Subject: Four-axis SCARA arm for our training catalogue

We sell automation training sets by catalogue to technical colleges and small labs, and need a SCARA robot arm of our own. Students will teach it on a peg-sorting task first, then fit their own grippers. We expect to sell 400 a year, at a middle price.

It needs 600 mm reach and a 3 kg payload. We want at least 180 mm of vertical travel, 350°/s at the shoulder, 1 m/s on the lift and a repeatability of 0.05 mm. Supply is single-phase 220 V, with motors rated at 900 W in all. Our separate cabinet holds the motor drives and supplies 24 V and 0.6 bar of vacuum.

The task uses three hexagonal boards, 318 mm across corners, each with 121 holes within 125 mm of its middle. They hold 14 mm glass marbles of 3.6 g, whose tops are 48 mm above the bench. Arm and boards must stand on a 1,200 mm square bench top, and every hole must be in reach. Please include the tool for the marbles. The base must also fit our existing brackets, which have four M8 threads on a 150 mm square.

Students' grippers need a 15-pole D-sub socket and two 6 mm air lines out on the arm. The plugs at the base come up through the bench and must be covered from hands.

A load must not sink when the power goes, yet a student must be able to free the shaft for teaching. The arm should still know its position after a three-month holiday unplugged. Two people carry it between rooms, so keep it under 32 kg with whatever it stands on.

We are a machine and sheet-metal shop with three-axis mills, and buy in castings and mouldings. Two fitters assemble everything with hand tools. Tooling has to make sense at this volume.

The designer's answer:

**Reaching three boards from one place**

I put one board ahead of the arm and one on each side. With the front board's middle 470 mm ahead of the shoulder, its farthest hole is 582 mm away. The side boards stand 337 mm out, and their nearest hole is 213 mm from the shoulder. Those two figures fix the working ring.

The links are 325 and 275 mm. Two links of 300 mm give the same reach, but the shorter outer link cuts the payload's inertia about the elbow from 0.27 to 0.23 kg m², and the elbow has the smaller drive. With the elbow at its 150° limit the inner radius is 163 mm, so every hole is in the ring.

Height is the next question. If the base stood on the bench, the shaft's end would travel from 65 mm below the bench top to 135 mm above it. My marble tool hangs 137.5 mm below the shaft's end, so it could never clear a marble. A taller base casting would cure that, but would carry its extra height onto the customer's brackets too. I keep the base short and put it on a separate riser, 150 mm high. The shaft's end then runs from 85 to 285 mm, and the cup can rise 100 mm from a marble.

The riser is welded from laser-cut stainless plate: a 170 mm box with 5 mm walls, a 15 mm foot and a top that is ground after welding. A round and a diamond pin locate the base on it.

**Stiff joints at both hinges**

Both arm joints turn about upright axes, so the motors work against inertia and not weight. With the arm stretched I estimate 7 kg of outer arm and drives at 0.45 m, 4.3 kg of payload, shaft and nuts at 0.6 m, and a little for the inner arm: 1.4 + 1.5 + 0.1 = 3.0 kg m².

A planetary gearbox with 3 arc minutes of play would let the tool wander 0.5 mm at 600 mm. That is ten times the repeatability asked for. I use strain wave reducers with built-in crossed roller bearings, size 25 at the shoulder and size 20 at the elbow. The circular spline is the output, so a 50:1 set gives 51:1. At 350°/s the shoulder motor turns at 2,975 rpm, just inside its rated 3,000. A 100:1 set would need 5,890 rpm.

The 400 W shoulder motor gives 1.27 × 51 × 0.73 = 47 N m continuously, and the controller limits the peak to 127 N m. Leaving out the motor's own inertia, that brings the stretched arm to 350°/s in 3.0 × 6.1 / 127 = 0.14 s. A 200 W motor, at three times its rated torque, would take about 0.26 s. At the elbow 200 W is enough: 24 N m rated, 56 N m peak.

Sixteen M4 screws on a 77 mm circle join the shoulder's output to the arm. At peak torque each carries 127 / (16 × 0.0385) = 206 N. A clamp force of 3 kN at a friction of 0.15 holds 450 N.

**Arms**

Base, inner arm and outer arm are sand cast in A356, heat treated to T6 and milled at the seats. The outer arm is 408 mm long and 142 mm wide, with posts at several heights. Milled from solid, it would start as a block of nearly 12 kg. Die casting tools are too much for 400 a year. Sand casting asks for draft, for 2 mm of stock on machined faces, and for seats that a three-axis mill reaches from above, from below or on an angle plate.

The inner arm is 32 mm deep, with a 7 mm skin over zigzag ribs. Near the hub the stretched arm bends it with about 44 N m. The skin alone, 91 by 7 mm, would see 60 MPa from that weight, so the ribs are there for stiffness, and as a reserve for when the lift presses a tool down.

**One shaft that lifts and turns**

I could hang a roll motor under a plain lifting slide, but that motor would add to the lifted mass and need leads that move. A ball screw spline does both jobs with fixed motors. Turning only the screw nut lifts the shaft; turning both nuts together rolls it. The lift motor therefore has to follow every roll.

The shaft is 20 mm across with a 14 mm bore, which takes the 6 mm vacuum tube. The lead is 20 mm. At 1 m/s the nut turns at 3,000 rpm, and the motor, through 30 and 36 teeth, at 3,600. A 10 mm lead would need 7,200 rpm, and the motor stops at 6,000. The 200 W motor gives 210 N rated, against about 35 N for shaft and 3 kg. The 100 W roll motor drives through two belt stages of 4:1 and 3:1, for 3.3 N m.

One brake is not enough. With the screw nut locked, 35 N on a 20 mm lead still turns the shaft with 0.11 N m, and it would wind itself down. So there are two spring-applied brakes of 0.6 N m. One, on the lift motor, holds 226 N at the shaft. The other, on the roll's intermediate shaft, holds 0.6 × 3 = 1.8 N m.

At full depth the shaft hangs 239 mm below the spline nut. At the shoulder's peak torque, 3 kg on the stretched arm pushes sideways with 3 × 0.6 × 127 / 3.0 = 76 N. That bends the shaft about 0.3 mm, ignoring the grooves, so the controller must let it settle before placing.

The marble tool clamps to the shaft's end. Its cup has a mouth of about 8 mm, and 0.6 bar on that gives 3 N. A marble weighs 0.035 N.

**Leads past two turning joints**

Hollow reducers would hide the harness, but their motors would then have to stand beside the joints and drive them by belts. I keep the motors in line and lead the harness outside, in a 32 mm conduit from a post behind the shoulder to a fitting exactly over the elbow axis. Turning the elbow then only twists it. Eleven leads and tubes fill 46% of the post's 22 mm bore.

The conduit ends in a sheet-steel panel over the elbow motor. The panel also carries the D-sub socket, two air fittings and the brake release button, and shows through a window in the moulded ABS cover. At the base, the plugs sit on a rear panel under a 1.5 mm steel hood. Its sides alone would leave a gap of up to 46 mm under the base's sloping rear block, and one of up to 19 mm along the riser, where fingers could reach in. So a flat steel cheek is welded inside each side. It follows block and riser, and leaves no gap over 7 mm.

A 1.2 Ah lithium cell keeps the absolute encoders counting. At 0.2 mA it lasts 6,000 hours unplugged.

**Putting it together**

The shoulder drive goes into the base as one unit, from above. In the outer arm each belt is slipped over its small, flanged pulley first; the plain large pulley then drops into the slack loop. The deck comes down with the screw nut and shaft, and the shaft centres the nut before its screws are tightened. Sliding plates and a sliding bearing housing tension the belts. The outer arm is then screwed to the inner arm from below, and harness and covers follow. For service, two screws free the arm cover. A new cell is plugged in before the old one comes off, with the controller off.

**Against the brief**

- Reach 600 mm: met, 325 + 275 mm. All holes lie between 213 and 582 mm.
- Payload 3 kg: met by drives and brakes, with 35 N on the lift against 210 N rated and 226 N braked. The marble cup holds only 3 N, so other loads need another tool.
- Travel of 180 mm: met, 200 mm at the bare shaft. With the marble tool on, the bench leaves 147 mm of it.
- Speeds: met, with 420°/s at the shoulder and 1.3 m/s on the lift, at 3,570 and 4,680 of the motors' 6,000 rpm.
- Repeatability 0.05 mm: to be tested.
- 220 V, 900 W: met; 400 + 200 + 200 + 100 W.
- Bench: met, 992 by 926 mm with the boards.
- 150 mm bolt square: met, with four 9 mm holes for the M8 screws.
- D-sub and two air lines: met, but the marble tool uses one line for its vacuum.
- Covered plugs: met. The hood closes the top, the rear and the sides, and the gaps of at most 7 mm round its cheeks keep out a 12 mm test finger.
- No sinking: met, as the brakes hold 226 N against 35 N, and 1.8 N m against 0.11 N m. The button frees both brakes at once, so a student must hold the load first. It works only while the cabinet supplies 24 V. Whenever the lift and roll drives are off, the cabinet must also put resistors, still to be sized, across their motors, so that a load let go sinks slowly. The shaft will then move more stiffly by hand.
- Three months unplugged: met, about eight months from a fresh cell. Nights and weekends use it up too, so it should be changed before a long break.
- Under 32 kg: met by estimate at 27.6 kg, to be weighed.
- Middle price: not costed. Castings, mouldings and drives must be quoted before release.
- Tooling for 400 a year: not shown for the mouldings. The moulds for both ABS covers and the lift buffers must be costed per arm.
- Two fitters with hand tools: to be tried on the first arm.

The rubber stops are meant for the drives' peak torque and a run at teaching speed, but for no crash at full speed. They work 83 mm from the axes, so the peaks push with 127 / 0.083 = 1,530 N and 56 / 0.083 = 675 N. Whether urethane, screws and castings bear that has still to be worked out. Stops and buffers must be enlarged to take a crash at full speed: at the shoulder 0.5 × 3.0 × 7.3² = 80 J, plus the share of the motor's own inertia and 127 × π / 180 = 2.2 J for each degree that the drive pushes on; the elbow's figure has to be worked out. This may cost some swing, but the elbow must keep 140° for the nearest hole.

No stop protects a student inside the swing, where the shoulder alone moves the stretched arm's end at 7.3 × 0.6 = 4.4 m/s. A guard must enclose bench and swing, and while it is open the cabinet must allow no more than teaching speed.

Some weak spots stay open. The roll has no hard stop; it needs one, unless the customer agrees to the controller's limit alone. The upper collar lands about 50 mm past the lift's lower limit, and must be clamped about 45 mm lower on the shaft. Beyond 100° at the shoulder, the controller must hold the elbow within 145°, or the outer arm meets the conduit's swivel. With the marble tool on, it must also keep the cup off the bench. Both limits must be proved on the controller before release. The conduit's life in bending is still to be tested.

Still open, and not yet drawn in the model that follows:

- Slowed fall at the brake release: holds up release.
- Stops at shoulder and elbow: hold up release.
- Upper collar's lower place, and the roll's stop: hold up release.
- Guard and its door switch: hold up release.

design.py (build123d, millimetres) builds the pieces and their assembly, and ends with product, the parts list, where each made piece names the folder of its shop programs. Its other words: bodies: what moves as one, the first standing still; joins: how the copies of a body hold; joints: a tree, each at 0 in the pose drawn; after: joints that move first; couples: gears, screws, belts and cables; cables: drawn only; order: each copy with the way it comes from, and how far; show: about six seconds of the product at work; stands: false if it is held, hung or bolted down; mounted: what a wall, door or bench holds; in_place: wound, tied or threaded where it sits; yearly: how many are made in a year; spec: the ratings, loads, sizes and flows of such a product; drives: what moves each axis; tools: tool points with their payload; unit: two parts of one bought reducer or screw; tolerances: datums, sizes and fits that matter, by piece. Part 1 of 4:

FILE: design.py
"""Four-axis tabletop SCARA of 600 mm reach, on its riser, with a suction tool and three game boards."""

import functools
import math
from collections import namedtuple

from build123d import *


INNER_L, OUTER_L = 325, 275
SHOULDER, ELBOW = -23, 58
SHOULDER_RANGE, ELBOW_RANGE, ROLL_RANGE, STROKE = 132, 150, 360, 200
TABLE_Z = 10  # the table's top; the bolts that hold the robot reach down to z = 0
INNER_Z, OUTER_Z, SHAFT_Z = 320, 360, 185  # heights of the links' origins over the table
STOCK = 2  # on the machined faces of the castings, which are ordered in the T6 temper
DRAFT = 1.2

# ---- Fasteners: pitch, clearance hole, and a cap screw's head and key
PITCH = {3: 0.5, 4: 0.7, 5: 0.8, 6: 1, 8: 1.25}
CLEAR = {3: 3.4, 4: 4.5, 5: 5.5, 6: 6.6, 8: 9}
HEAD = {3: (5.5, 2.5), 4: (7, 3), 5: (8.5, 4), 6: (10, 5), 8: (13, 6)}
BUTTON_HEAD = {3: 5.7, 5: 9.5, 6: 10.5, 8: 14}
SINK_D = 6.8  # countersink for ISO 10642 M3
CBORE_D, CBORE_H = 7.5, 4.5  # counterbore for ISO 4762 M4
LEAD_IN = 0.5
PLATE_EDGE, EDGE_BREAK = 0.5, 0.3  # chamfers where a hand meets a cut edge: on the riser's plates, and round the castings' machined faces, where they aren't drawn
SHEET = 2  # panels and brackets
STANDOFF_D, STANDOFF_H = 4.2, 8


def circle_of(count, pcd, start=0):
    """Places on a bolt circle."""
    return [(pcd / 2 * math.cos(math.radians(start + 360 * k / count)), pcd / 2 * math.sin(math.radians(start + 360 * k / count))) for k in range(count)]


def corners_of(a, b, x=0, y=0):
    """Four places, a and b from a middle."""
    return [(x + a, y + b), (x - a, y + b), (x - a, y - b), (x + a, y - b)]


def both(*places):
    """Places on both sides of a link's middle plane."""
    return [(x, side * y) for side in (1, -1) for x, y in places]


def polar(r, angle):
    return r * math.cos(math.radians(angle)), r * math.sin(math.radians(angle))


# ---- Riser and the hood over the plugs
RISER_H, RISER_W, RISER_WALL = 150, 170, 5
RISER_FOOT_W, RISER_FOOT_T, RISER_FOOT_CORNER = 206, 15, 7
RISER_TOP_W, RISER_TOP_T, RISER_TOP_CORNER = 182, 9.5, 6  # ground flat from 10 mm plate
RISER_FOOT_HOLE, RISER_TOP_HOLE = 150, 100
RISER_WALL_H, RISER_SIDES, WELD_LEG = RISER_H - RISER_FOOT_T - RISER_TOP_T, (0, 90, 180, 270), 4
TABLE_BOLTS, FOOT_BOLTS = corners_of(95, 95), corners_of(75, 75)
RISER_PINS, RISER_PIN_L, RISER_PIN_DEPTH = [(x, 0) for x, y in FOOT_BOLTS[:2]], 10, 6  # a round and a diamond pin locate the base
HOOD_W, HOOD_L, HOOD_H, HOOD_T, HOOD_Y = 110, 184, 309, 1.5, 196
HOOD_FLANGE, HOOD_HOLES = 30, [(16, -56), (16, 56)]
CHEEK_GAP, CHEEK_LAP = 4, 10  # the hood's cheeks end this far from riser and base, and lap the sides by this much

# ---- Base; its origin is on the shoulder axis, under the foot
FOOT_Y, FOOT_W, FOOT_T, FOOT_R = 30, 178, 10, 12
RELIEF_W, RELIEF_H = 124, 2.5
COLUMN_R, COLUMN_H, BASE_WALL = 61.5, 162, 6
BLOCK_W, BLOCK_H, BLOCK_Y, BLOCK_EDGE = 108, 160, 130, 5
BLOCK_CHIN, BLOCK_NECK = 82, (88, 41)  # the block's underside slopes between these
FLANK_BLEND, FOOT_BLEND = 30, 5
BLOCK_ROOF, STOP_TAP, PANEL_TAP, FLOOR_TAP = 8, 14, 8, 6.5
LEDGE_Z, LEDGE_T, LEDGE_D = 132, 10, 90  # carries the shoulder drive
WINDOW_W, WINDOW_H, PANEL_Z = 82, 54, 119
PANEL_W, PANEL_H, PANEL_SCREWS = 104, 70, corners_of(46, 29)
FLOOR_D, FLOOR_T, FLOOR_SCREWS = 118, 1.5, circle_of(4, 106, 45)
POST_Y, POST_D, POST_H, POST_BORE, POST_THREAD, POST_SEAT = 104, 32, 53, 22, 28, 158.5
POST_THREAD_L, POST_BOSS_D, POST_BOSS_Z = 10, 40, 147
TONGUE_L, TIE_SEAT_D, TIE_SEAT, TIE_W, TIE_T, HARNESS_D = 10, 24.6, (2, 8), 4.8, 1.3, 21.6  # the harness is tied to a tongue under the post
EARTH_PAD_AT, EARTH_PAD_D = (-24, 64, 130), 13  # the casting's own earth screw
FOOT_DOWELS, FOOT_DOWEL_D, FOOT_DOWEL_DEPTH = [(x, y + FOOT_Y) for x, y in RISER_PINS], 6, 6  # locating holes under the foot
STOP_R, STOP_SCREW = 83, 8  # radius at which both joints' stops work, and their screws
BASE_STOPS = [polar(STOP_R, 90 + side * 31) for side in (1, -1)]
BUFFER_D, BUFFER_H, BUFFER_CORE, BUFFER_SEAT = 28, 9, 18, 4.5  # urethane on a steel core, which the screw clamps
SOCKETS, BASE_AIR, BASE_DSUB, EARTH = [(26, -13), (-2, -13)], [(15, 15), (32.5, 15)], (-10, 15), (-21, -2)  # on the connector panel
SOCKET_THREAD, AIR_THREAD, CONDUIT_THREAD = 20, 12, 32
DSUB_BODY, DSUB_CUT, DSUB_PITCH = (19.3, 10.7), (20.5, 11.5), 25  # IEC 60807, shell size E
SHELF_AT, SHELF_L, SHELF_H, SHELF_FOOT, SHELF_T = (-39, -4), 55, 40, 13, 3  # battery bracket
SHELF_SCREWS, SHELF_BOARD, SHELF_CELL = [(8.5, -14), (8.5, 6)], (33, 13), (33, -11.5)
BOARD_L, BOARD_W, BOARD_T, BOARD_PITCH = 44, 30, 1.6, 36  # both circuit boards
CELL_PLUG, SPARE_PLUG, BACKUP_PLUG = (9, -4.5), (9, -11), (0, 9)  # on the battery board
SUPPLY_PLUG, LIFT_PLUG, ROLL_PLUG, BUTTON_PLUG = (3, 9), (-15.5, -9), (-7.5, -9), (6, -9)  # on the brake board
CELL_D, CELL_L, CELL_UP = 14.5, 25, 12.5  # ER14250

# ---- Servo motors and strain wave reducers, to their catalogues
Servo = namedtuple("Servo", "size length shaft shaft_l pilot pilot_h pcd screw ear cap_d cap_h")
SERVO_400 = Servo(60, 91, 14, 30, 50, 3, 70, 5, 8, 50, 18)
SERVO_200 = SERVO_400._replace(length=73)
SERVO_100 = Servo(40, 68, 8, 25, 30, 2.5, 46, 4, 5, 36, 16)
SERVO_SCREWS, SMALL_SERVO_SCREWS = circle_of(4, SERVO_400.pcd, 45), circle_of(2, SERVO_100.pcd, 45)
KEY_W, KEY_L, KEY_FROM, KEY_TOP = 5, 18, 11.5, 9  # DIN 6885, on the 14 mm shafts
SEAL_D, SEAL_H, SEAL_LIP_D, PILOT_DEPTH = 24, 7, 20, 3.2
MOTOR_TAP, MOTOR_SEAL, GREASE_PLUG, PLUG_WASHER_T = 7, 54, 6, 1.6  # the motors' threads are blind, for the grease lies behind
Reducer = namedtuple("Reducer", "d ring_pcd out_d out_pcd screw race flex ring_h inner_h height flange ring_seal out_seal")
SIZE_25 = Reducer(110, 102, 85, 77, 4, 43, 62.5, 24, 26, 40, 14, 90, 66)
SIZE_20 = Reducer(90, 84, 70, 62, 3, 36, 50.5, 20, 22, 34, 12, 76, 53)
HAT_T, WEB_T, CORD, GROOVE_H, RATIO = 3, 4, 1.5, 1.15, 50
FIT, CLOSE_FIT, PRESS = 0.04, 0.02, 0.02  # the first two come off a spigot's diameter, the last off a bore that grips
HAT_STEP, HAT_PILOT_DEPTH = 0.5, 1.5  # the hat's pilot bore lies this far outside the bearing's race
MOTOR_FLANGE_D, SPIGOT_D, SPIGOT_H = SIZE_25.d - 0.4, 2 * (SIZE_25.race + HAT_STEP) - CLOSE_FIT, 1.2  # the flange centres in the hat, and clears the base


def ring_screws(gear):
    return circle_of(12, gear.ring_pcd, 15)


def output_screws(gear):
    return circle_of(16, gear.out_pcd)


# ---- Inner arm; its origin is on the shoulder axis, level with the beam's underside
HUB_R, HUB_LOW, HUB_TOP, BEAM_R, BEAM_H, WAIST_X = 62.5, -7, 41, 45.5, 32, 190
BLEND_R, BLEND_H = 82, 38
BEAM_PARTING, CAP_TAP, BUFFER_TAP = 29.5, 6, 12
HUB_ROOM_D, HUB_ROOM_Z, HUB_FACE, HUB_WEB, HUB_POCKET_D = 113, 6, 16, 28, 92
CAP_D, CAP_T, CAP_SCREWS = 116, 3, circle_of(4, 104, 45)
TIP_FACE, TIP_WEB, TIP_POCKET_D = 29, 19, 70
TIP_CAP_D, TIP_CAP_SCREWS = 86, circle_of(4, 77, 45)
BLOCKS_X, BLOCK_SIZE, BLOCK_TOP = (89, INNER_L - STOP_R), (16, 16), 46
RIB_BAYS, RIB_FROM, RIB_TO, RIB_T, RIB_DEPTH, RIB_HALF = 4, 102, 272, 6, 25, 38
RIB_NODES = [(RIB_FROM + k * (RIB_TO - RIB_FROM) / RIB_BAYS, (-1) ** k * RIB_HALF) for k in range(RIB_BAYS + 1)]  # where the ribs meet the flanks

# ---- Outer arm; its origin is on the elbow axis. A ring is an egg-shaped section:
# front, length and half width of the nose, belly of the flank, half width and length of the tail, rear, height at the front and at the rear
PARTING, RIM_Z, RIM_SLOPE = 41, 45, 0.055
HULL = [
    (296, 36, 33, 8, 45, 45, -45, 8, 8),
    (309, 42, 39, 8.5, 53, 53, -53, 12, 12),
    (321, 47, 44, 8.5, 60, 60, -60, 18, 18),
    (329, 52, 48, 8, 64.5, 65, -65, 25, 25),
    (335, 56, 51, 8, 67.5, 68, -68, 33, 33),
    (338, 58, 52.5, 8, 69, 70, -70, PARTING, PARTING),
]
HULL_TOP = (337, 57, 51.5, 8, 68, 69, -69, 88, 88)  # the flanks, carried on past the rim
HULL_WALL, HULL_FLOOR, LIP_IN, LIP_H, SHORT_TAP, POST_TAP = 5.5, 13, 3.2, 3, 8, 9.5
KEEL_FROM, KEEL_HALF, KEEL_Z, KEEL_FLOOR = 99, 43, 1, 6
SKIRT_R, SKIRT_Z, ELBOW_R, ELBOW_Z = 42.5, -2, 49, -6
ELBOW_SEAT = INNER_Z + TIP_FACE + SIZE_20.height - OUTER_Z
ELBOW_TOP, LEG_PADS = ELBOW_SEAT + SIZE_20.flange, (28, 55)
ARM_STOPS, ARM_EARTH = [polar(STOP_R, side * 12) for side in (1, -1)], polar(42, 150)
USER_BOSSES, USER_BOSS_Z = both((200, 35)), -2
COVER_SCREWS, COVER_POST_Z, COVER_SCREW_Z, COVER_SINK_D = both((162, 49)), 70, 16, 8


def rim_z(x):
    """Height of the seam between the outer arm and its cover."""
    return RIM_Z + RIM_SLOPE * (OUTER_L - x)


def roof_z(x):
    """Height of the cover's flat top."""
    return ROOF_Z - ROOF_SLOPE * x


ROOF_Z, ROOF_SLOPE, COVER_WALL = 147, 0.09, 2.6
COVER_SKIRT = [
    (338, 58, 52.5, 8, 68.7, 69.6, -69.6, rim_z(338), rim_z(-69.6)),
    (335, 55, 50.9, 8.5, 67.7, 68.4, -68.4, 57, 84),
    (327, 52, 48, 9.5, 66, 66.5, -66.5, 72, 104),
]
COVER_DOME = [
    COVER_SKIRT[-1],
    (316, 49, 45, 9, 62.5, 63, -63, 81, 113),
    (298, 44, 42.5, 8, 58, 59, -59, 91, 124),
    (270, 40, 40, 6, 53.5, 55, -55, 105.5, 134),
    (234, 38, 37.5, 3.5, 47.5, 48, -48, 120, 143.5),
    (194, 30, 32, 1, 35, 35, -35, roof_z(194), roof_z(-35)),
]
TURRET_D, TURRET_Z, SCOOP_D, SCOOP_H = 46, 100, 47.5, 20  # where the shaft leaves the cover: a turret ahead of it, a scoop behind
COVER_BLEND, TURRET_EDGE = COVER_WALL / 2, 1.5  # in the corners between two walls, and on the rim of turret and scoop
COLLAR_WAY = 41  # both covers are open this wide, so that the collars meet the lift's buffers
TOP_WINDOW = (63, 162, 55)  # from, to, width
INSERT_D, INSERT_L = 5, 6
NOSE_D, NOSE_H, NOSE_FLANGE, NOSE_CONE_D, NOSE_CONE_H, NOSE_WALL = 45, 37, 4.5, 66, 16, 2.2
NOSE_SCREWS, NOSE_BLEND = circle_of(4, 76, 45), 1.2

# ---- Ball screw spline, 20 x 20
SHAFT_D, SHAFT_BORE, SHAFT_L, LEAD = 20, 14, 437, 20
TRACK_FROM, TRACK_TURNS, SPLINES = 52, 19, (-35, 5, 145, 185)
NUT_D, NUT_END_D, RING_D, RING_H, NUT_FLANGE_D, NUT_FLANGE_T = 39.5, 32, 48, 21, 64, 6
NUT_SCREWS, SCREW_NUT_TAPS, SPLINE_NUT_TAPS = circle_of(6, 56, 30), circle_of(6, 31), circle_of(6, 30)
SCREW_NUT_L, SPLINE_NUT_L, SCREW_NUT_Z, SPLINE_NUT_TOP, NUT_PILOT = 45, 59, 47.5, 23, 1.5
SPLINE_SEAT, SPLINE_ROOM_D, NOSE_FLOOR, NOSE_ROOM_D = 6, 66, 19.5, 73
PAD_D, PAD_HOLE, PAD_H = 28, 21.5, 7  # the lift's buffers; the pad passes inside the heads of the tool's screws
PAD_CAP_D, PAD_CAP_T, PAD_SKIRT, PAD_GRIP = 37, 2, 6, NUT_END_D - 0.4  # their skirts grip the nuts' ends

# ---- Belts and pulleys (HTD). Heights are in the outer arm.
Belt = namedtuple("Belt", "pitch length width z small large")
LIFT_BELT, ROLL_BELT, FIRST_BELT = Belt(5, 565, 9, 38.5, 30, 36), Belt(5, 300, 12, 23, 14, 42), Belt(3, 255, 9, 11, 16, 64)
Tooth = namedtuple("Tooth", "offset root depth tip back")  # pitch line over the tips; the groove's root radius, depth and tip radius; the belt's back
TOOTH, FLANK = {5: Tooth(0.57, 1.56, 2.16, 0.5, 1.7), 3: Tooth(0.38, 0.91, 1.28, 0.3, 1.2)}, 7  # HTD 5M and 3M, to JB/T 7512.2


def tip_r(belt, teeth):
    return teeth * belt.pitch / (2 * math.pi) - TOOTH[belt.pitch].offset


def centres(belt):
    """Distance of the two shafts on which the belt is taut."""
    free, step = belt.length - (belt.small + belt.large) * belt.pitch / 2, (belt.large - belt.small) * belt.pitch / math.pi
    return (free + math.sqrt(free**2 - 2 * step**2)) / 4


def span_lean(belt):
    """Angle between a free span and the line of the two shafts."""
    return math.degrees(math.asin((tip_r(belt, belt.large) - tip_r(belt, belt.small)) / centres(belt)))


LIFT_X, IDLER_X = OUTER_L - centres(LIFT_BELT), OUTER_L - centres(ROLL_BELT)
ROLL_X = IDLER_X - centres(FIRST_BELT)
BELT_WAY_W, BELT_WAY_R, BELT_WAY_L = 12, 30, 34  # the rim of the nose's boss is milled away under each span of the second roll belt
Pulley = namedtuple("Pulley", "belt teeth z face bore flanges rim", defaults=((0, 0), 0))  # z: the first end; a belt's small pulley guides it between two flanges
LIFT_MOTOR_PULLEY = Pulley(LIFT_BELT, LIFT_BELT.small, 49, 10, SERVO_200.shaft, (1, 1), 51)
LIFT_NUT_PULLEY = Pulley(LIFT_BELT, LIFT_BELT.large, 37, 12, 22)
ROLL_NUT_PULLEY = Pulley(ROLL_BELT, ROLL_BELT.large, 36, 14.5, 21)
IDLER_PINION = Pulley(ROLL_BELT, ROLL_BELT.small, 21, 14, 10, (1, 1), 25)
IDLER_WHEEL = Pulley(FIRST_BELT, FIRST_BELT.large, 10, 11, 10)
ROLL_MOTOR_PULLEY = Pulley(FIRST_BELT, FIRST_BELT.small, 28, 11, SERVO_100.shaft, (7, 1), 18)
LIFT_SET_Z, ROLL_SET_Z, HUB_SET_Z = 7.5, 3.5, 8.5
BRAKE_SQUARE, BRAKE_SQUARE_H, BRAKE_SQUARE_D = 19, 6, 26  # a hub's square, which turns its brake's disc
BRAKE_D, BRAKE_H, BRAKE_Z, BRAKE_SCREWS = 48, 13, 33, circle_of(3, 42)
BRAKE_PLATE_T, BRAKE_HOLE, BRAKE_HANGERS, SPACER_D = 3, 30, both((28.5, 13)), 8  # the hangers stand inside the belt's loop, so that it slips over the brake
POSTS_Z, ROLL_PADS_Z, PLATE_T, SLOT_L, WASHER_T = 50, 29, 5, 3, 0.8
SPACER_L = POSTS_Z - BRAKE_Z - BRAKE_PLATE_T
LIFT_PLATE, LIFT_SLOTS = (68, 99), corners_of(20, 43)
ROLL_PLATE, ROLL_SLOTS = (44, 79), corners_of(13, 33)
DECK_T, DECK_SEAT, DECK_HOLE, DOWEL_DEPTH = 8, 1, 42, 7
DECK_SEAT_D = NUT_FLANGE_D + 0.6  # the screw nut is centred on the shaft before its screws are tightened
DECK = [(168, 12), (160, 20), (160, 33), (170, 47), (254, 46), (296, 29), (324, 7)]
DECK_SCREWS, DECK_DOWELS = [*both((178, 41), (248, 39)), (317, 0)], both((238, 40))
DECK_DOWEL_D, DOWEL_SLOT_L = 4, 1  # the second dowel stands in a slot that points at the first, so their pitch is free
BEARING_D, BEARING_BORE, BEARING_H, BEARING_Z, BEARING_GAP = 26, 10, 8, 38, 10  # 6000
FIXED_SEAT, FREE_SEAT = BEARING_D - 0.01, BEARING_D + 0.01  # the upper outer ring is pressed in, the lower one slides
WAVE_D, WAVE_BORE, WAVE_T, WAVE_FREE, WAVE_GAP = 25.6, 21, 0.3, 2.6, 1.5  # the wave washer on the sliding ring
HOUSING_D, HOUSING_FLANGE_D, HOUSING_EAR, HOUSING_SLOTS, HOUSING_NECK = 34, 52, 14, both((0, 30)), 22
HOUSING_H, SHIM_D, SHIM_T = 2 * BEARING_H + BEARING_GAP, 14, 1
HOUSING_TOP = BEARING_Z + HOUSING_H  # the roll brake stands on it
IDLER_HEAD_D, IDLER_HEAD_H, IDLER_THREAD_L, IDLER_KEY, IDLER_KEY_TOP = 16, 2.5, 11, 3, 6.2
Hub = namedtuple("Hub", "z bore key key_top collar_d collar_h")  # z: the square's lower end; the collar stands on it
LIFT_HUB = Hub(26, SERVO_200.shaft, KEY_W, KEY_TOP, BRAKE_SQUARE_D, 5)
ROLL_HUB = Hub(HOUSING_TOP + SHIM_T, BEARING_BORE, IDLER_KEY, IDLER_KEY_TOP, 18, 4)
IDLER_Z, IDLER_NUT_Z = IDLER_WHEEL.z - IDLER_HEAD_H, ROLL_HUB.z + BRAKE_SQUARE_H + ROLL_HUB.collar_h
IDLER_L = IDLER_NUT_Z + IDLER_THREAD_L - IDLER_Z
PULLEY_KEY, HUB_KEY = (5.5, 20), (ROLL_HUB.z + 1 - IDLER_Z, 6)  # on the intermediate shaft: from, length

# ---- Harness bracket and top panel
TOP_Z, TOP_BEND_X, TOP_FROM, TOP_L, TOP_W = 141, 30, -24, 138, 60
TOP_TILT = math.degrees(math.atan(ROOF_SLOPE))
TOP_AIR, TOP_BUTTON, TOP_DSUB = both((86, 13)), (117, 0), (113, -20)  # along the sloping part
LEG_W, LEG_Y, LEG_LAP, LEG_FOOT, LEG_SCREWS, LEG_BOARD_Z = 36, 33, 11.5, 21, corners_of(9, 49), 52
LEG_H = TOP_Z - SHEET - ELBOW_TOP
LEG_TIES, TIE_SLOT = [(28, -7), (28, 7)], (6, 3)  # for the cable ties that take the pull off the leads
PROP_X, PROP_Y, PROP_W, PROP_LAP, PROP_FOOT, PROP_SCREW = 158, 25, 10, 9, 17.5, 13  # carries the panel's front end on the nut deck
LUG_T, LUG_L, LUG_D, STAR_T = 0.8, 13, 4, 0.5  # earth lugs and their toothed washers
CONDUIT_D, FITTING_D, FITTING_H, FITTING_BORE, FITTING_THREAD_L = 32, 41, 40, 24, 8
SWIVEL_D, SWIVEL_H = 60, 33

# ---- Collars and tool; heights are from the shaft's lower end
COLLAR_D, COLLAR_H = 40, 12
CLAMP_X, CLAMP_SEAT, CLAMP_NOTCH, SLIT = 15, 5, 5, 1.5
TOOL_COLLAR_Z, TOOL_COLLAR_H, TOOL_SCREWS, FLAT_ANGLE, FLAT_DEPTH = 6, 14, circle_of(4, 34), -45, 1
SLEEVE_L, SLEEVE_PORT_D, SLEEVE_PORT_Z = 100, 18, 80
SLEEVE_FLOOR, SLEEVE_BORE, SLEEVE_PILOT = 12, 19, 8
STEM_Z, STEM_L, STEM_HEAD_D, STEM_HEAD_H, STEM_BARB, STEM_BORE = -125.5, 44, 10, 8, (4.8, 8), 2.5
CUP_H, CUP_D = 12, 9.5

# ---- Game boards; a place is (column, half row) from the middle hole
GAME_R, GAME_H, GAME_FIELD, GAME_RIM, GAME_PITCH, GAME_HOLE, MARBLE_D = 159, 39, 36.5, 12, 18, 10, 14
DRAWER = (92, 21, 20)  # width, height, middle
SIDE_GAMES = [(337, -41), (-337, -41)]
PICKED = (2, -6)
BLUE = [PICKED, (2, -8), (-7, -1), (-6, -2), (-5, -3), (-7, 1), (-6, 0), (-5, -1), (-4, -2), (-3, -3), (-6, 2), (-5, 1), (-3, 5)]
GREEN = [*[(-2, row) for row in range(-8, 5, 2)], (-1, 5), (0, 6), (1, 5), (2, 4), (2, 2), (2, 0), (1, -1), (0, -2), (-1, -1)]
YELLOW = [(column, row) for column in (-6, -5, -4) for row in range(-8 - column, 9 + column, 2)]


# ======== Features that the pieces share; each works on the part that is being built

CUT = Mode.SUBTRACT
FLIP = Rot(180, 0, 0)


def turned(profile, x=0, mode=Mode.ADD):
    """Revolves (radius, height) corners about the upright axis at x; a third number rounds its corner."""
    with BuildSketch(Plane.XZ.shift_origin((x, 0, 0))) as section:
        with BuildLine():
            Polyline(*[corner[:2] for corner in profile], close=True)
        make_face()
        for r, z, blend in (corner for corner in profile if len(corner) > 2):
            fillet(section.vertices().sort_by_distance((r, z, 0))[0], blend)
    revolve(section.sketch, Axis((x, 0, 0), (0, 0, 1)), mode=mode)


def rounds(d, z0, z1, at=((0, 0),), mode=Mode.ADD, plane=Plane.XY):
    with Locations(*[plane * Pos(x, y, (z0 + z1) / 2) for x, y in at]):
        Cylinder(d / 2, abs(z1 - z0), mode=mode)


def holes(d, z0, z1, at=((0, 0),), plane=Plane.XY):
    rounds(d, z0, z1, at, CUT, plane)


def tap_depth(size, depth):
    """How deep the tap drill goes for a blind thread."""
    return depth + 2.5 * PITCH[size]


def tapped(size, z, depth, at, plane=Plane.XY):
    """Blind threads from height z: downward, or upward if depth is negative."""
    way = -math.copysign(1, depth)
    holes(size, z, z - depth, at, plane)
    holes(round(size - PITCH[size], 1), z - depth, z + way * tap_depth(size, abs(depth)), at, plane)


def sunk(z, t, at):
    """Countersunk holes for M3, through a sheet of thickness t under z."""
    with Locations(*[(x, y, z) for x, y in at]):
        CounterSinkHole(CLEAR[3] / 2, SINK_D / 2, t + 1, 90)


def bosses(d, z0, z1, at, mode=Mode.ADD):
    """Cast bosses with draft, d across at their free end z1."""
    root = d / 2 + abs(z1 - z0) * math.tan(math.radians(1.5 * DRAFT))
    with Locations(*[(x, y, (z0 + z1) / 2) for x, y in at]):
        Cone(*((root, d / 2) if z1 > z0 else (d / 2, root)), abs(z1 - z0), mode=mode)


def slab(size, at, mode=Mode.ADD):
    with Locations(at):
        Box(*size, mode=mode)


def seat(d, z, depth, x=0):
    """A bore with a lead-in from height z: downward, or upward if depth is negative."""
    way, r = math.copysign(1, depth), d / 2
    turned([(0, z), (r + LEAD_IN, z), (r, z - way * LEAD_IN), (r, z - depth), (0, z - depth)], x, CUT)


def cord_groove(bore, z0, z1):
    """For an O-ring in a face."""
    r = (bore + CORD) / 2
    turned([(r - 1, z0), (r + 1, z0), (r + 1, z1), (r - 1, z1)], mode=CUT)


def outline(corners, radius=0, plane=Plane.XY):
    """A sketch through corners, which are rounded to the radius."""
    with BuildSketch(plane) as sketch:
        with BuildLine():
            Polyline(*corners, close=True)
        make_face()
        if radius:
            fillet(sketch.vertices(), radius)
    return sketch.sketch


def folded(path, t, plane):
    """The section of a sheet that is bent along path, its middle line, at an inner radius of one thickness."""
    with BuildSketch(plane) as sketch:
        with BuildLine():
            FilletPolyline(*path, radius=1.5 * t)
            offset(amount=t / 2, side=Side.BOTH, kind=Kind.INTERSECTION)
        make_face()
        for end, before in ((path[0], path[1]), (path[-1], path[-2])):
            with Locations(Pos(*end) * Rot(0, 0, math.degrees(math.atan2(end[1] - before[1], end[0] - before[0])))):
                Rectangle(t, 2 * t, align=(Align.MIN, Align.CENTER), mode=CUT)
    return sketch.sketch


def egg(ring):
    """Points round one ring of the outer arm or its cover."""
    front, nose, nose_w, belly, tail_w, tail, rear, z_front, z_rear = ring
    a, b = front - nose, rear + tail
    flank = [(a + (b - a) * t, nose_w + (tail_w - nose_w) * t + 4 * belly * t * (1 - t)) for t in (0, 0.2, 0.5, 0.8, 1)]
    half = [(front - 0.12 * nose, 0.4 * nose_w), (front - 0.44 * nose, 0.75 * nose_w), *flank, (rear + 0.5 * tail, 0.85 * tail_w), (rear + 0.135 * tail, 0.5 * tail_w)]
    plan = [(rear, 0), *[(x, -y) for x, y in half[::-1]], (front, 0), *half]
    return [Vector(x, y, z_rear + (z_front - z_rear) * (x - rear) / (front - rear)) for x, y in plan]


def loop(points):
    """The smooth closed curve through a ring's points."""
    rim = egg(HULL[-1])
    steps = [(q - p).length for p, q in zip(rim, rim[1:] + rim[:1])]
    return Edge.make_spline(points, periodic=True, parameters=[sum(steps[:k]) for k in range(len(steps) + 1)])


def lofted(rings):
    return Solid.make_loft([Wire([loop(points)]) for points in rings])


def inset(ring, by, z=None):
    front, nose, nose_w, belly, tail_w, tail, rear, z_front, z_rear = ring
    return (front - by, nose - by, nose_w - by, belly, tail_w - by, tail - by, rear + by, z or z_front, z or z_rear)


def behind(rings, k, wall):
    """Ring k of a shell, moved inward square to the surface."""
    ring, below, above = rings[k], rings[k - 1], rings[k + 1]
    return [p - (ring[(i + 1) % len(ring)] - ring[i - 1]).cross(above[i] - below[i]).normalized() * wall for i, p in enumerate(ring)]


# ======== Riser and hood

def octagon(width, corner):
    a, b = width / 2, width / 2 - corner
    return [(a, b), (b, a), (-b, a), (-a, b), (-a, -b), (-b, -a), (b, -a), (a, -b)]


def riser_foot_plan():
    with BuildSketch() as plan:
        add(outline(octagon(RISER_FOOT_W, RISER_FOOT_CORNER)))
        RectangleRounded(RISER_FOOT_HOLE, RISER_FOOT_HOLE, 10, mode=CUT)
    return plan.sketch


def riser_top_plan():
    with BuildSketch() as plan:
        add(outline(octagon(RISER_TOP_W, RISER_TOP_CORNER)))
        Circle(RISER_TOP_HOLE / 2, mode=CUT)
    return plan.sketch


def riser_plate(plan, t):
    """Chamfered all round, on both faces."""
    extrude(plan, t, dir=(0, 0, 1))
    chamfer([edge for face in faces().filter_by(Axis.Z) for edge in face.outer_wire().edges()], PLATE_EDGE)


def make_riser_foot():
    with BuildPart() as foot:
        riser_plate(riser_foot_plan(), RISER_FOOT_T)
        holes(CLEAR[8], 0, RISER_FOOT_T, TABLE_BOLTS)
    return foot.part


def make_riser_wall():
    """Four of them chase each other round the box."""
    with BuildPart() as wall:
        extrude(outline(corners_of((RISER_W - RISER_WALL) / 2, RISER_WALL_H / 2)), RISER_WALL)
    return wall.part


def make_riser_top():
    with BuildPart() as top:
        riser_plate(riser_top_plan(), RISER_TOP_T)
        holes(8, 0, RISER_TOP_T, FOOT_BOLTS)
        holes(FOOT_DOWEL_D - PRESS, RISER_TOP_T - RISER_PIN_DEPTH, RISER_TOP_T, RISER_PINS)
        holes(FOOT_DOWEL_D - 0.2, RISER_TOP_T - RISER_PIN_DEPTH - 1, RISER_TOP_T, RISER_PINS)
    return top.part


def make_weld_bead():
    """The filler metal of a fillet weld along one side of the box, toward +x."""
    half = RISER_W / 2
    with BuildPart() as bead:
        extrude(outline(corners_of(half + WELD_LEG, half + WELD_LEG), WELD_LEG + 0.5), WELD_LEG - 0.3, taper=45)
        extrude(outline([(half, half), (half, -half), (RISER_W, -RISER_W), (RISER_W, RISER_W)]), WELD_LEG, both=True, mode=Mode.INTERSECT)
    return bead.part


def make_hood_side():
    """Its outer face is x = 0."""
    t = HOOD_T
    with BuildPart() as side:
        extrude(folded([(-t / 2, HOOD_H), (-t / 2, t / 2), (HOOD_FLANGE, t / 2)], t, Plane.XZ), HOOD_L / 2, both=True)
        holes(CLEAR[5], 0, t, HOOD_HOLES)
    return side.part


def make_hood_back():
    """Top and back, welded in between the sides."""
    t = HOOD_T
    with BuildPart() as back:
        extrude(folded([(-HOOD_L / 2, HOOD_H - t / 2), (HOOD_L / 2 - t / 2, HOOD_H - t / 2), (HOOD_L / 2 - t / 2, 0)], t, Plane.YZ), HOOD_W / 2 - t, both=True)
    return back.part


def make_hood_cheek():
    """A flat plate inside each side of the hood; it follows the riser and the base's rear block. Its y and z are the table's."""
    gap, back = CHEEK_GAP, HOOD_Y - HOOD_L / 2
    low, under, foot = RISER_FOOT_T + gap, RISER_H - RISER_TOP_T - gap, RISER_H + FOOT_T + gap
    wall, top, neck = RISER_W / 2 + gap, RISER_TOP_W / 2 + gap, BLOCK_NECK[0] - FOOT_Y + gap
    knee, chin = RISER_H + BLOCK_NECK[1], RISER_H + BLOCK_CHIN
    with BuildPart() as cheek:
        extrude(outline([(back + CHEEK_LAP, low), (wall, low), (wall, under), (top, under), (top, foot), (neck, foot), (neck, knee), (back, chin), (back + CHEEK_LAP, chin)], 2, Plane.YZ), HOOD_T, dir=(1, 0, 0))
    return cheek.part


# ======== Base

REAR = Plane((0, BLOCK_Y, PANEL_Z), (-1, 0, 0), (0, 1, 0))  # the connector panel's seat, seen from behind
EARTH_PAD = Plane(EARTH_PAD_AT, REAR.x_dir, REAR.z_dir)  # it is reached through the panel's window


def column_r(z):
    return COLUMN_R + (COLUMN_H - z) * math.tan(math.radians(DRAFT))


@functools.cache
def base_outside():
    """The casting's outer shape, with stock under the foot, on the column and on the rear face."""
    low, lean, (neck, knee), rear = FOOT_T - 1, math.tan(math.radians(DRAFT)), BLOCK_NECK, BLOCK_Y + STOCK
    side = [(FOOT_Y - FOOT_W / 2 + 3.5, low + 0.5), (neck + FOOT_BLEND, low + 0.5), (neck, low + FOOT_BLEND), (neck, knee), (rear, BLOCK_CHIN + STOCK), (rear, COLUMN_H), (-35, COLUMN_H)]
    with BuildSketch(Plane.XY.offset(low)) as plan:
        Circle(column_r(low) - 0.05)
        Rectangle(BLOCK_W + 2 * (BLOCK_H - low) * lean, BLOCK_Y + 20, align=(Align.CENTER, Align.MIN))
        fillet([v for v in plan.vertices() if 1 < v.Y < COLUMN_R], FLANK_BLEND)
        fillet([v for v in plan.vertices() if v.Y > BLOCK_Y], 10)
    with BuildPart() as upright:
        extrude(plan.sketch, BLOCK_H - low, taper=DRAFT)
        fillet(upright.edges().group_by(Axis.Z)[-1], BLOCK_EDGE)
        rounds(2 * FOOT_W, low, FOOT_T)
        fillet([e for e in upright.edges().filter_by_position(Axis.Z, FOOT_T - 0.1, FOOT_T + 0.1) if e.length < 2 * FOOT_W], FOOT_BLEND)
        extrude(outline(side, 0, Plane.YZ), COLUMN_R + 3 * FOOT_BLEND, both=True, mode=Mode.INTERSECT)
    with BuildPart() as body:
        extrude(outline(corners_of(FOOT_W / 2, FOOT_W / 2, 0, FOOT_Y), FOOT_R, Plane.XY.offset(-STOCK)), FOOT_T + STOCK, taper=DRAFT)
        fillet(body.edges().group_by(Axis.Z)[-1], 2.5)
        add(upright.part)
        turned([(0, -STOCK), (column_r(-STOCK), -STOCK), (column_r(COLUMN_H + STOCK), COLUMN_H + STOCK), (0, COLUMN_H + STOCK)])
    return body.part


@functools.cache
def base_room():
    """What the core leaves open."""
    inner, bore, top, ledge = COLUMN_R - BASE_WALL + 1, SIZE_25.d / 2 - STOCK, COLUMN_H + STOCK, LEDGE_Z - LEDGE_T
    roof, half, neck, back = BLOCK_H - BLOCK_ROOF, BLOCK_W / 2 - BASE_WALL, BLOCK_NECK[0] - BASE_WALL, BLOCK_Y - BLOCK_ROOF
    spread = half + roof * math.tan(math.radians(DRAFT))
    with BuildPart() as room:
        extrude(outline([(-spread, 0), (spread, 0), (half, roof), (-half, roof)], 3, Plane.XZ), BLOCK_Y, dir=(0, 1, 0))
        extrude(outline([(0, FOOT_T), (neck, FOOT_T), (neck, BLOCK_NECK[1] + 2.5), (back, BLOCK_CHIN + 0.5), (back, top), (0, top)], 3, Plane.YZ), BLOCK_W, both=True, mode=Mode.INTERSECT)
        rounds(2 * COLUMN_R + 1, ledge, top, mode=CUT)
        turned([(0, -STOCK), (inner - 1, -STOCK), (inner - 1, FOOT_T), (column_r(FOOT_T + 4) - BASE_WALL, FOOT_T + 4), (inner, ledge - 2), (inner - 2, ledge - 0.5), (LEDGE_D / 2, ledge - 0.5),
                (LEDGE_D / 2, LEDGE_Z + STOCK), (bore, LEDGE_Z + STOCK), (bore, top), (0, top)])
        extrude(outline(corners_of(WINDOW_W / 2, WINDOW_H / 2), 6, REAR.offset(STOCK)), -BLOCK_ROOF - STOCK - 1)
        rounds(12, -STOCK, 15, FLOOR_SCREWS, CUT)
        rounds(12, -13, STOCK, PANEL_SCREWS, CUT, REAR)
        rounds(18, BLOCK_H - STOP_TAP - 8, BLOCK_H, BASE_STOPS, CUT)
        rounds(EARTH_PAD_D, -11, 0, mode=CUT, plane=EARTH_PAD)
        rounds(POST_BOSS_D, POST_BOSS_Z, BLOCK_H, [(0, POST_Y)], CUT)
    return room.part


def make_base():
    with BuildPart() as base:
        add(base_outside())
        add(base_room(), mode=CUT)
        # foot: two rails, the bottom cover's recess, four holes on the 150 mm square, two for dowels
        slab((300, 300, 10), (0, FOOT_Y, -5), CUT)
        slab((RELIEF_W, 300, 2 * RELIEF_H), (0, FOOT_Y, 0), CUT)
        holes(FLOOR_D + 0.4, 0, RELIEF_H + FLOOR_T)
        tapped(3, RELIEF_H + FLOOR_T, -FLOOR_TAP, FLOOR_SCREWS)
        holes(CLEAR[8], 0, FOOT_T, [(x, y + FOOT_Y) for x, y in FOOT_BOLTS])
        holes(FOOT_DOWEL_D, 0, FOOT_DOWEL_DEPTH, FOOT_DOWELS)
        holes(FOOT_DOWEL_D - 0.2, 0, FOOT_DOWEL_DEPTH + 1, FOOT_DOWELS)
        # top: the seat of the shoulder drive, the stops and the conduit post
        holes(2 * COLUMN_R + 4, COLUMN_H, COLUMN_H + 5)
        seat(SIZE_25.d, COLUMN_H, COLUMN_H - LEDGE_Z)
        holes(SIZE_25.screw, LEDGE_Z, LEDGE_Z - LEDGE_T - 1, ring_screws(SIZE_25))
        tapped(STOP_SCREW, BLOCK_H, STOP_TAP, BASE_STOPS)
        holes(POST_D + 2, POST_SEAT, BLOCK_H + 1, [(0, POST_Y)])
        holes(POST_THREAD, POST_BOSS_Z, BLOCK_H, [(0, POST_Y)])
        # rear face
        slab((150, 10, 150), (0, BLOCK_Y + 5, PANEL_Z), CUT)
        tapped(4, 0, PANEL_TAP, PANEL_SCREWS, REAR)
        tapped(4, 0, PANEL_TAP, [(0, 0)], EARTH_PAD)
    return base.part


# ======== Inner arm

def beam_plan(z):
    """The arm from above: each flank is one hollow arc from the hub, and a straight to the tip."""
    radius = (WAIST_X**2 + BEAM_R**2 - HUB_R**2) / (2 * (HUB_R - BEAM_R))
    touch = Vector(WAIST_X, BEAM_R + radius).normalized() * HUB_R
    with BuildSketch(Plane.XY.offset(z)) as plan:
        with BuildLine():
            ThreePointArc((touch.X, touch.Y), (-HUB_R, 0), (touch.X, -touch.Y))
            ThreePointArc((INNER_L, BEAM_R), (INNER_L + BEAM_R, 0), (INNER_L, -BEAM_R))
            for side in (1, -1):
                RadiusArc((touch.X, side * touch.Y), (WAIST_X, side * BEAM_R), -side * radius)
                Line((WAIST_X, side * BEAM_R), (INNER_L, side * BEAM_R))
        make_face()
    return plan.sketch


def rib_bays():
    """Triangles between the zigzag ribs under the beam."""
    nodes = [(x, y + math.copysign(RIB_T / 2, y)) for x, y in [(RIB_FROM, -RIB_HALF), *RIB_NODES, (RIB_TO, -RIB_HALF)]]
    with BuildSketch() as bays:
        for k in range(RIB_BAYS):
            add(offset(outline(nodes[k:k + 3]).face(), -RIB_T / 2, mode=Mode.PRIVATE))
        add(offset(outline(nodes[-3:]).face(), -RIB_T / 2, mode=Mode.PRIVATE))
        fillet(bays.vertices(), 4.5)
    return bays.sketch


@functools.cache
def inner_arm_casting():
    top = HUB_TOP + STOCK
    lean = math.tan(math.radians(DRAFT))
    rim, skirt = HUB_R - (top - BEAM_PARTING) * lean - 0.6, HUB_R - BEAM_PARTING * lean
    with BuildPart() as arm:
        extrude(beam_plan(BEAM_PARTING), top - BEAM_PARTING, taper=DRAFT)
        extrude(beam_plan(BEAM_PARTING), -BEAM_PARTING, taper=DRAFT)
        # the top falls from the hub to the beam in a hollow blend
        with BuildSketch(Plane.XZ):
            with BuildLine():
                Polyline((rim + 0.2, BLEND_H), (rim, top + 1), (400, top + 1), (400, BEAM_H), (BLEND_R, BEAM_H))
                TangentArc((BLEND_R, BEAM_H), (rim + 0.2, BLEND_H), tangent=(-1, 0))
            make_face()
        revolve(axis=Axis.Z, mode=CUT)
        turned([(0, 0), (skirt - 0.1, 0), (skirt - 0.3, HUB_LOW - STOCK), (0, HUB_LOW - STOCK)])
        for x in BLOCKS_X:
            extrude(outline(corners_of(BLOCK_SIZE[0] / 2, BLOCK_SIZE[1] / 2, x), 3, Plane.XY.offset(BEAM_H)), BLOCK_TOP - BEAM_H, taper=DRAFT)
        fillet(arm.edges().group_by(Axis.Z)[-1], 1.5)
        extrude(rib_bays(), RIB_DEPTH, taper=2, mode=CUT)
        # cast pockets at both joints
        room, pilot, pocket, tip = HUB_ROOM_D / 2 - STOCK, SIZE_25.out_d / 2 - STOCK, HUB_POCKET_D / 2 - STOCK, TIP_POCKET_D / 2 - STOCK
        turned([(0, HUB_LOW - STOCK), (room, HUB_LOW - STOCK), (room - 0.6, HUB_ROOM_Z - STOCK), (pilot, HUB_ROOM_Z - STOCK), (pilot - 0.5, HUB_FACE - STOCK), (0, HUB_FACE - STOCK)], mode=CUT)
        turned([(0, top), (pocket, top), (pocket - 0.6, HUB_WEB + STOCK), (0, HUB_WEB + STOCK)], mode=CUT)
        bosses(TIP_CAP_D + 2, 0, -STOCK, [(INNER_L, 0)])
        turned([(0, -STOCK), (tip, -STOCK), (tip - 0.8, TIP_WEB - STOCK), (0, TIP_WEB - STOCK)], INNER_L, CUT)
    return arm.part


def at_tip(places):
    return [(INNER_L + x, y) for x, y in places]


def make_inner_arm():
    with BuildPart() as arm:
        add(inner_arm_casting())
        # shoulder: the reducer's output fits from below, its screws lie under the cap
        holes(2 * HUB_R + 1, HUB_LOW - 5, HUB_LOW)
        holes(HUB_ROOM_D, HUB_LOW, HUB_ROOM_Z)
        seat(SIZE_25.out_d, HUB_ROOM_Z, HUB_ROOM_Z - HUB_FACE)
        holes(2 * HUB_R + 1, HUB_TOP, HUB_TOP + 5)
        holes(CAP_D + 0.4, HUB_TOP - CAP_T, HUB_TOP)
        holes(HUB_POCKET_D, HUB_WEB, HUB_TOP)
        holes(CLEAR[SIZE_25.screw], HUB_FACE, HUB_WEB, output_screws(SIZE_25))
        tapped(3, HUB_TOP - CAP_T, CAP_TAP, CAP_SCREWS)
        holes(GREASE_PLUG, HUB_FACE, HUB_WEB)
        tapped(STOP_SCREW, 0, -BUFFER_TAP, [(STOP_R, 0)])
        # elbow: the output fits from above, its screws from below
        seat(SIZE_20.out_d, BEAM_H, BEAM_H - TIP_FACE, INNER_L)
        holes(TIP_CAP_D + 4, -5, 0, [(INNER_L, 0)])
        holes(TIP_POCKET_D, 0, TIP_WEB, [(INNER_L, 0)])
        holes(CLEAR[SIZE_20.screw], TIP_WEB, TIP_FACE, at_tip(output_screws(SIZE_20)))
        holes(GREASE_PLUG, TIP_WEB, TIP_FACE, [(INNER_L, 0)])
        tapped(3, 0, -CAP_TAP, at_tip(TIP_CAP_SCREWS))
    return arm.part


# ======== Outer arm and its covers

RIM = Plane((OUTER_L, 0, RIM_Z), (1, 0, -RIM_SLOPE), (RIM_SLOPE, 0, 1))
LIFT_POSTS = [(LIFT_X + x, y) for x, y in LIFT_SLOTS]
ROLL_POSTS = [(ROLL_X + x, y) for x, y in ROLL_SLOTS]


def at_nose(places):
    return [(OUTER_L + x, y) for x, y in places]


def belt_ways():
    """The middle lines of the two ways under the second roll belt, from the nut's pulley toward the intermediate shaft."""
    lean = span_lean(ROLL_BELT)
    (x, y), (dx, dy) = polar(BELT_WAY_R, 90 + lean), polar(BELT_WAY_L, lean)
    return [at_nose([(x, side * y), (x - dx, side * (y - dy))]) for side in (1, -1)]


def lip_arcs():
    """The lip that locates the cover, as three-point arcs in the plane of the rim."""
    curve = loop(egg(inset(COVER_SKIRT[0], LIP_IN)))
    marks = [0, 0.03, 0.06, 0.09, 0.13, 0.19, 0.27, 0.35, 0.4, 0.43, 0.455, 0.48, 0.5]
    marks += [1 - m for m in marks[-2::-1]]
    spot = lambda m: tuple(round(v, 2) for v in tuple(RIM.to_local_coords(curve @ m))[:2])
    return [(spot(a), spot((a + b) / 2), spot(b)) for a, b in zip(marks, marks[1:])]


def pad(a, b, d, z0, z1, mode=Mode.ADD):
    """A cast boss from a to b, d wide at its top."""
    with BuildSketch(Plane.XY.offset(z0)) as plan:
        with BuildLine(mode=Mode.PRIVATE):
            spine = Line(a, b)
        SlotArc(spine, d + 2 * (z1 - z0) * math.tan(math.radians(1.5 * DRAFT)))
    extrude(plan.sketch, z1 - z0, dir=(0, 0, 1), taper=1.5 * DRAFT, mode=mode)


def keel_plan(by, z):
    return outline([(KEEL_FROM + by, -KEEL_HALF + by), (OUTER_L - 15 - 4 * by, -KEEL_HALF + by + 3), (OUTER_L - 15 - 4 * by, KEEL_HALF - by - 3), (KEEL_FROM + by, KEEL_HALF - by)], 16 - by, Plane.XY.offset(z))


@functools.cache
def hull_outside():
    gear, flange, ring = SIZE_20.d / 2 - STOCK, SPLINE_ROOM_D / 2 - STOCK, RING_D / 2 - STOCK
    with BuildPart() as hull:
        add(lofted([egg(section) for section in HULL]))
        add(lofted([egg(HULL[-1]), egg(HULL_TOP)]))
        extrude(keel_plan(0, KEEL_Z), 17, taper=-8)
        bosses(2 * SKIRT_R, 27, SKIRT_Z - STOCK, [(OUTER_L, 0)])
        bosses(2 * ELBOW_R, 20, ELBOW_Z, [(0, 0)])
        bosses(11, KEEL_Z + 2, USER_BOSS_Z, USER_BOSSES)
        # cast pockets under the elbow and the nose
        turned([(0, ELBOW_Z), (gear, ELBOW_Z), (gear - 1, ELBOW_SEAT - STOCK), (0, ELBOW_SEAT - STOCK)], mode=CUT)
        turned([(0, SKIRT_Z - STOCK), (flange, SKIRT_Z - STOCK), (flange - 0.4, SPLINE_SEAT - STOCK), (ring, SPLINE_SEAT - STOCK), (ring - 0.7, NOSE_FLOOR + STOCK), (0, NOSE_FLOOR + STOCK)], OUTER_L, CUT)
    return hull.part


@functools.cache
def hull_room():
    """What the core leaves open: the inside and all above the rim, but for ribs, pads and posts."""
    post, brim = POSTS_Z + STOCK, inset(HULL[5], HULL_WALL + 1.2)
    with BuildPart() as room:
        add(lofted([egg(inset(HULL[1], HULL_WALL + 3, HULL_FLOOR)), egg(inset(HULL[2], HULL_WALL + 1.5)), *[egg(inset(ring, HULL_WALL + 0.5)) for ring in HULL[3:5]], egg(brim)]))
        add(lofted([egg(brim), egg(inset(HULL[5], HULL_WALL + 0.4, 69))]))
        extrude(keel_plan(HULL_WALL, KEEL_FLOOR), 14, taper=-8)
        bosses(2 * SKIRT_R - 3, 0, NOSE_FLOOR + STOCK, [(OUTER_L, 0)], CUT)
        pad((0, -64), (0, 64), 32, 10, ELBOW_TOP + STOCK, CUT)
        for x, y in [*LIFT_POSTS, *COVER_SCREWS, DECK_SCREWS[0], DECK_SCREWS[2]]:
            pad((x, y), (x, math.copysign(66, y)), 5, 0, 36, CUT)
        for (x, y), (to_x, _) in zip(DECK_DOWELS, DECK_SCREWS[1::2]):
            pad(((x + to_x) / 2, y * 1.15), ((x + to_x) / 2, y * 1.6), 17, 0, 38, CUT)
        extrude(outline(corners_of(400, 100), 0, RIM.offset(LIP_H)), 60)
        bosses(2 * ELBOW_R - 1, HULL_FLOOR - 1, ELBOW_TOP + STOCK, [(0, 0)], CUT)
        bosses(10, HULL_FLOOR - 0.5, post, LIFT_POSTS, CUT)
        bosses(10, KEEL_FLOOR + 4, post, [DECK_SCREWS[0], DECK_SCREWS[2]], CUT)
        bosses(10, HULL_FLOOR + 1, post, DECK_SCREWS[4:], CUT)
        bosses(10, HULL_FLOOR - 1, COVER_POST_Z + STOCK, COVER_SCREWS, CUT)
        bosses(17, HULL_FLOOR - 1, HULL_FLOOR + 5, ARM_STOPS, CUT)
        for side in (0, 1):
            pad(DECK_DOWELS[side], DECK_SCREWS[1 + 2 * side], 9.5, HULL_FLOOR + 6, post, CUT)
            pad(*ROLL_POSTS[2 * side:2 * side + 2], 10, KEEL_FLOOR - 1, ROLL_PADS_Z + STOCK, CUT)
    return room.part

def make_outer_arm():
    nose = [(OUTER_L, 0)]
    with BuildPart() as arm:
        add(hull_outside())
        add(hull_room(), mode=CUT)
        # the rebate for the cover
        with BuildSketch(RIM):
            Rectangle(800, 200)
            with BuildLine():
                for arc in lip_arcs():
                    ThreePointArc(*arc)
            make_face(mode=CUT)
        extrude(amount=14, mode=CUT)
        # elbow: reducer below, motor and harness bracket above; the motor lifts out with its wave generator
        seat(SIZE_20.d, ELBOW_Z, ELBOW_Z - ELBOW_SEAT)
        holes(2 * ELBOW_R + 2, ELBOW_TOP, ELBOW_TOP + 4)
        extrude(outline(corners_of(*LEG_PADS), 10, Plane.XY.offset(ELBOW_TOP)), 4, mode=CUT)
        seat(SERVO_200.pilot, ELBOW_TOP, SIZE_20.flange)
        cord_groove(MOTOR_SEAL, ELBOW_TOP - GROOVE_H, ELBOW_TOP)
        tapped(SERVO_200.screw, ELBOW_TOP, MOTOR_TAP, SERVO_SCREWS)
        holes(SIZE_20.screw, ELBOW_SEAT, ELBOW_TOP, ring_screws(SIZE_20))
        tapped(4, ELBOW_TOP, SHORT_TAP, [*LEG_SCREWS, ARM_EARTH])
        # nose: the spline nut fits from below
        holes(2 * SKIRT_R + 3, SKIRT_Z - 5, SKIRT_Z, nose)
        holes(SPLINE_ROOM_D, SKIRT_Z, SPLINE_SEAT, nose)
        seat(RING_D, SPLINE_SEAT, SPLINE_SEAT - NOSE_FLOOR, OUTER_L)
        holes(NOSE_ROOM_D, NOSE_FLOOR, POSTS_Z + 5, nose)
        with BuildSketch(Plane.XY.offset(NOSE_FLOOR)):
            for way in belt_ways():
                with BuildLine(mode=Mode.PRIVATE):
                    spine = Line(*way)
                SlotArc(spine, BELT_WAY_W)
        extrude(amount=STOCK + 1, mode=CUT)
        tapped(4, SPLINE_SEAT, -SHORT_TAP, at_nose(NUT_SCREWS))
        tapped(3, SKIRT_Z, -SHORT_TAP, at_nose(NOSE_SCREWS))
        # posts for the deck, the motor plates and the cover
        for places, z in (([*LIFT_POSTS, *DECK_SCREWS, *DECK_DOWELS], POSTS_Z), (COVER_SCREWS, COVER_POST_Z)):
            holes(12, z, z + STOCK + 1, places)
        for side in (0, 1):
            extrude(outline(corners_of(6, 5.5, *[(a + b) / 2 for a, b in zip(DECK_DOWELS[side], DECK_SCREWS[1 + 2 * side])]), 0, Plane.XY.offset(POSTS_Z)), STOCK + 1, mode=CUT)
            extrude(outline(corners_of(19.5, 6, ROLL_X, ROLL_POSTS[2 * side][1]), 0, Plane.XY.offset(ROLL_PADS_Z)), STOCK + 1, mode=CUT)
        tapped(4, POSTS_Z, POST_TAP, [*LIFT_POSTS, *DECK_SCREWS])
        tapped(4, ROLL_PADS_Z, POST_TAP, ROLL_POSTS)
        holes(DECK_DOWEL_D - PRESS, POSTS_Z - DOWEL_DEPTH, POSTS_Z, DECK_DOWELS)
        holes(DECK_DOWEL_D - 0.2, POSTS_Z - DOWEL_DEPTH - 1.5, POSTS_Z, DECK_DOWELS)
        holes(CLEAR[4], 0, COVER_POST_Z, COVER_SCREWS)
        holes(COVER_SINK_D, -5, COVER_SCREW_Z, COVER_SCREWS)
        holes(STOP_SCREW, HULL[0][-1], HULL_FLOOR + 5, ARM_STOPS)
        holes(4, USER_BOSS_Z, HULL_FLOOR + 1, USER_BOSSES)
    return arm.part


def scoop(d, floor, blend):
    """Cuts the cover open above a floor round the shaft, with draft."""
    high = TURRET_Z + SCOOP_H + 5
    turned([(0, floor), (d / 2, floor, blend), (d / 2 + (high - floor) * math.tan(math.radians(1.5 * DRAFT)), high), (0, high)], OUTER_L, CUT)


def dome_edge(d):
    """The edge in which the turret or the scoop, d across, meets the dome behind the shaft."""
    return min(edges().filter_by(GeomType.BSPLINE), key=lambda edge: math.hypot((edge @ 0.5).X - OUTER_L + d / 2, (edge @ 0.5).Y))


@functools.cache
def cover_outside():
    with BuildPart() as body:
        add(lofted([egg(ring) for ring in COVER_SKIRT]))
        add(lofted([egg(ring) for ring in COVER_DOME]))
        # the turret stands out of the dome all round, until the scoop cuts both down
        bosses(TURRET_D - 2 * SCOOP_H * math.tan(math.radians(1.5 * DRAFT)), TURRET_Z - 25, TURRET_Z + SCOOP_H, [(OUTER_L, 0)])
        fillet(dome_edge(TURRET_D), COVER_BLEND)
        scoop(SCOOP_D, TURRET_Z, COVER_BLEND)
        fillet(dome_edge(SCOOP_D), TURRET_EDGE)
    return body.part


def cover_bosses():
    """Hollow up to the wall, and tied to it by a rib; their mouths take the inserts."""
    low, high = COVER_POST_Z, ROOF_Z
    with BuildPart() as tubes:
        for x, y in COVER_SCREWS:
            extrude(outline(corners_of(0.6, 10, x, y + math.copysign(10, y)), 0, Plane.XY.offset(low + 1)), high - low, taper=-0.55)
        with Locations(*[(x, y, (low + high) / 2) for x, y in COVER_SCREWS]):
            Cone(4.2, 5, high - low)
            Cone(INSERT_D / 2, INSERT_D / 2 - 0.75, high - low, mode=CUT)
    return tubes.part


@functools.cache
def cover_room():
    """The inside, from just under the rim, and the way for the shaft."""
    rings, down = [egg(ring) for ring in COVER_SKIRT + COVER_DOME[1:]], Vector(0, 0, -1)
    crease = [p + down for p in egg(inset(COVER_SKIRT[-1], COVER_WALL))]
    with BuildPart() as room:
        add(lofted([[p + down for p in egg(inset(COVER_SKIRT[0], COVER_WALL))], egg(inset(COVER_SKIRT[1], COVER_WALL)), crease]))
        add(lofted([crease, *[behind(rings, k, COVER_WALL) for k in range(3, len(rings) - 1)], [p + down * COVER_WALL for p in rings[-1]]]))
        scoop(SCOOP_D + 2 * COVER_WALL, TURRET_Z - COVER_WALL, COVER_BLEND + COVER_WALL)
        fillet(dome_edge(SCOOP_D + 2 * COVER_WALL), COVER_BLEND)
        bosses(COLLAR_WAY, TURRET_Z - 25, TURRET_Z, [(OUTER_L, 0)])
        add(cover_bosses(), mode=CUT)
    return room.part


@functools.cache
def cover_openings():
    """For the conduit's fitting and the top panel."""
    start, end, width = TOP_WINDOW
    with BuildPart() as openings:
        turned([(0, ROOF_Z - 8), (FITTING_D / 2 + 0.6, ROOF_Z - 8), (FITTING_D / 2 + 1.5, ROOF_Z + 5), (0, ROOF_Z + 5)])
        extrude(outline(corners_of((end - start) / 2, width / 2, (start + end) / 2), 8, Plane.XY.offset(roof_z(end) - 6)), 20, taper=-4)
    return openings.part


def make_arm_cover():
    with BuildPart() as cover:
        add(cover_outside())
        add(cover_room(), mode=CUT)
        add(cover_openings(), mode=CUT)
    return cover.part


def nose_profile():
    """Flange at z = 0, then the cone and the sleeve, with draft; the walls run into each other in blends."""
    r, bore, cone, w, low = NOSE_D / 2, COLLAR_WAY / 2, NOSE_CONE_D / 2, NOSE_WALL, -NOSE_FLANGE - NOSE_CONE_H
    hollow, full = NOSE_BLEND, NOSE_BLEND + w
    return [(SKIRT_R, 0), (SKIRT_R - 0.2, 1 - NOSE_FLANGE), (SKIRT_R - 1.3, -NOSE_FLANGE), (cone, -NOSE_FLANGE, hollow), (r + 0.3, low, hollow), (r, 1 - NOSE_H), (r - 0.8, -NOSE_H),
            (bore, -NOSE_H), (bore + 0.2, low + 1, full), (cone - 1, w - NOSE_FLANGE, full), (SKIRT_R - w - 0.3, w - NOSE_FLANGE, hollow), (SKIRT_R - w, 0)]


def make_nose_cover():
    with BuildPart() as cover:
        turned(nose_profile())
        bosses(7, NOSE_WALL - NOSE_FLANGE, 0, NOSE_SCREWS)
        bosses(CLEAR[3], -NOSE_FLANGE, 0, NOSE_SCREWS, CUT)
    return cover.part


def lift_buffer_profile():
    """The nut's end is z = 0: the skirt, the cap and the pad, with draft."""
    r, pad_r, hole, grip = PAD_CAP_D / 2, PAD_D / 2, PAD_HOLE / 2, PAD_GRIP / 2
    return [(r, -PAD_SKIRT), (r - 0.2, PAD_CAP_T), (pad_r, PAD_CAP_T), (pad_r - 0.1, PAD_H), (hole + 0.15, PAD_H), (hole, 0), (grip, 0), (grip + 0.1, 0.6 - PAD_SKIRT), (grip + 0.6, -PAD_SKIRT)]


def make_lift_buffer():
    """Urethane of 95 Shore A, on the outer end of each nut."""
    with BuildPart() as buffer:
        turned(lift_buffer_profile())
    return buffer.part
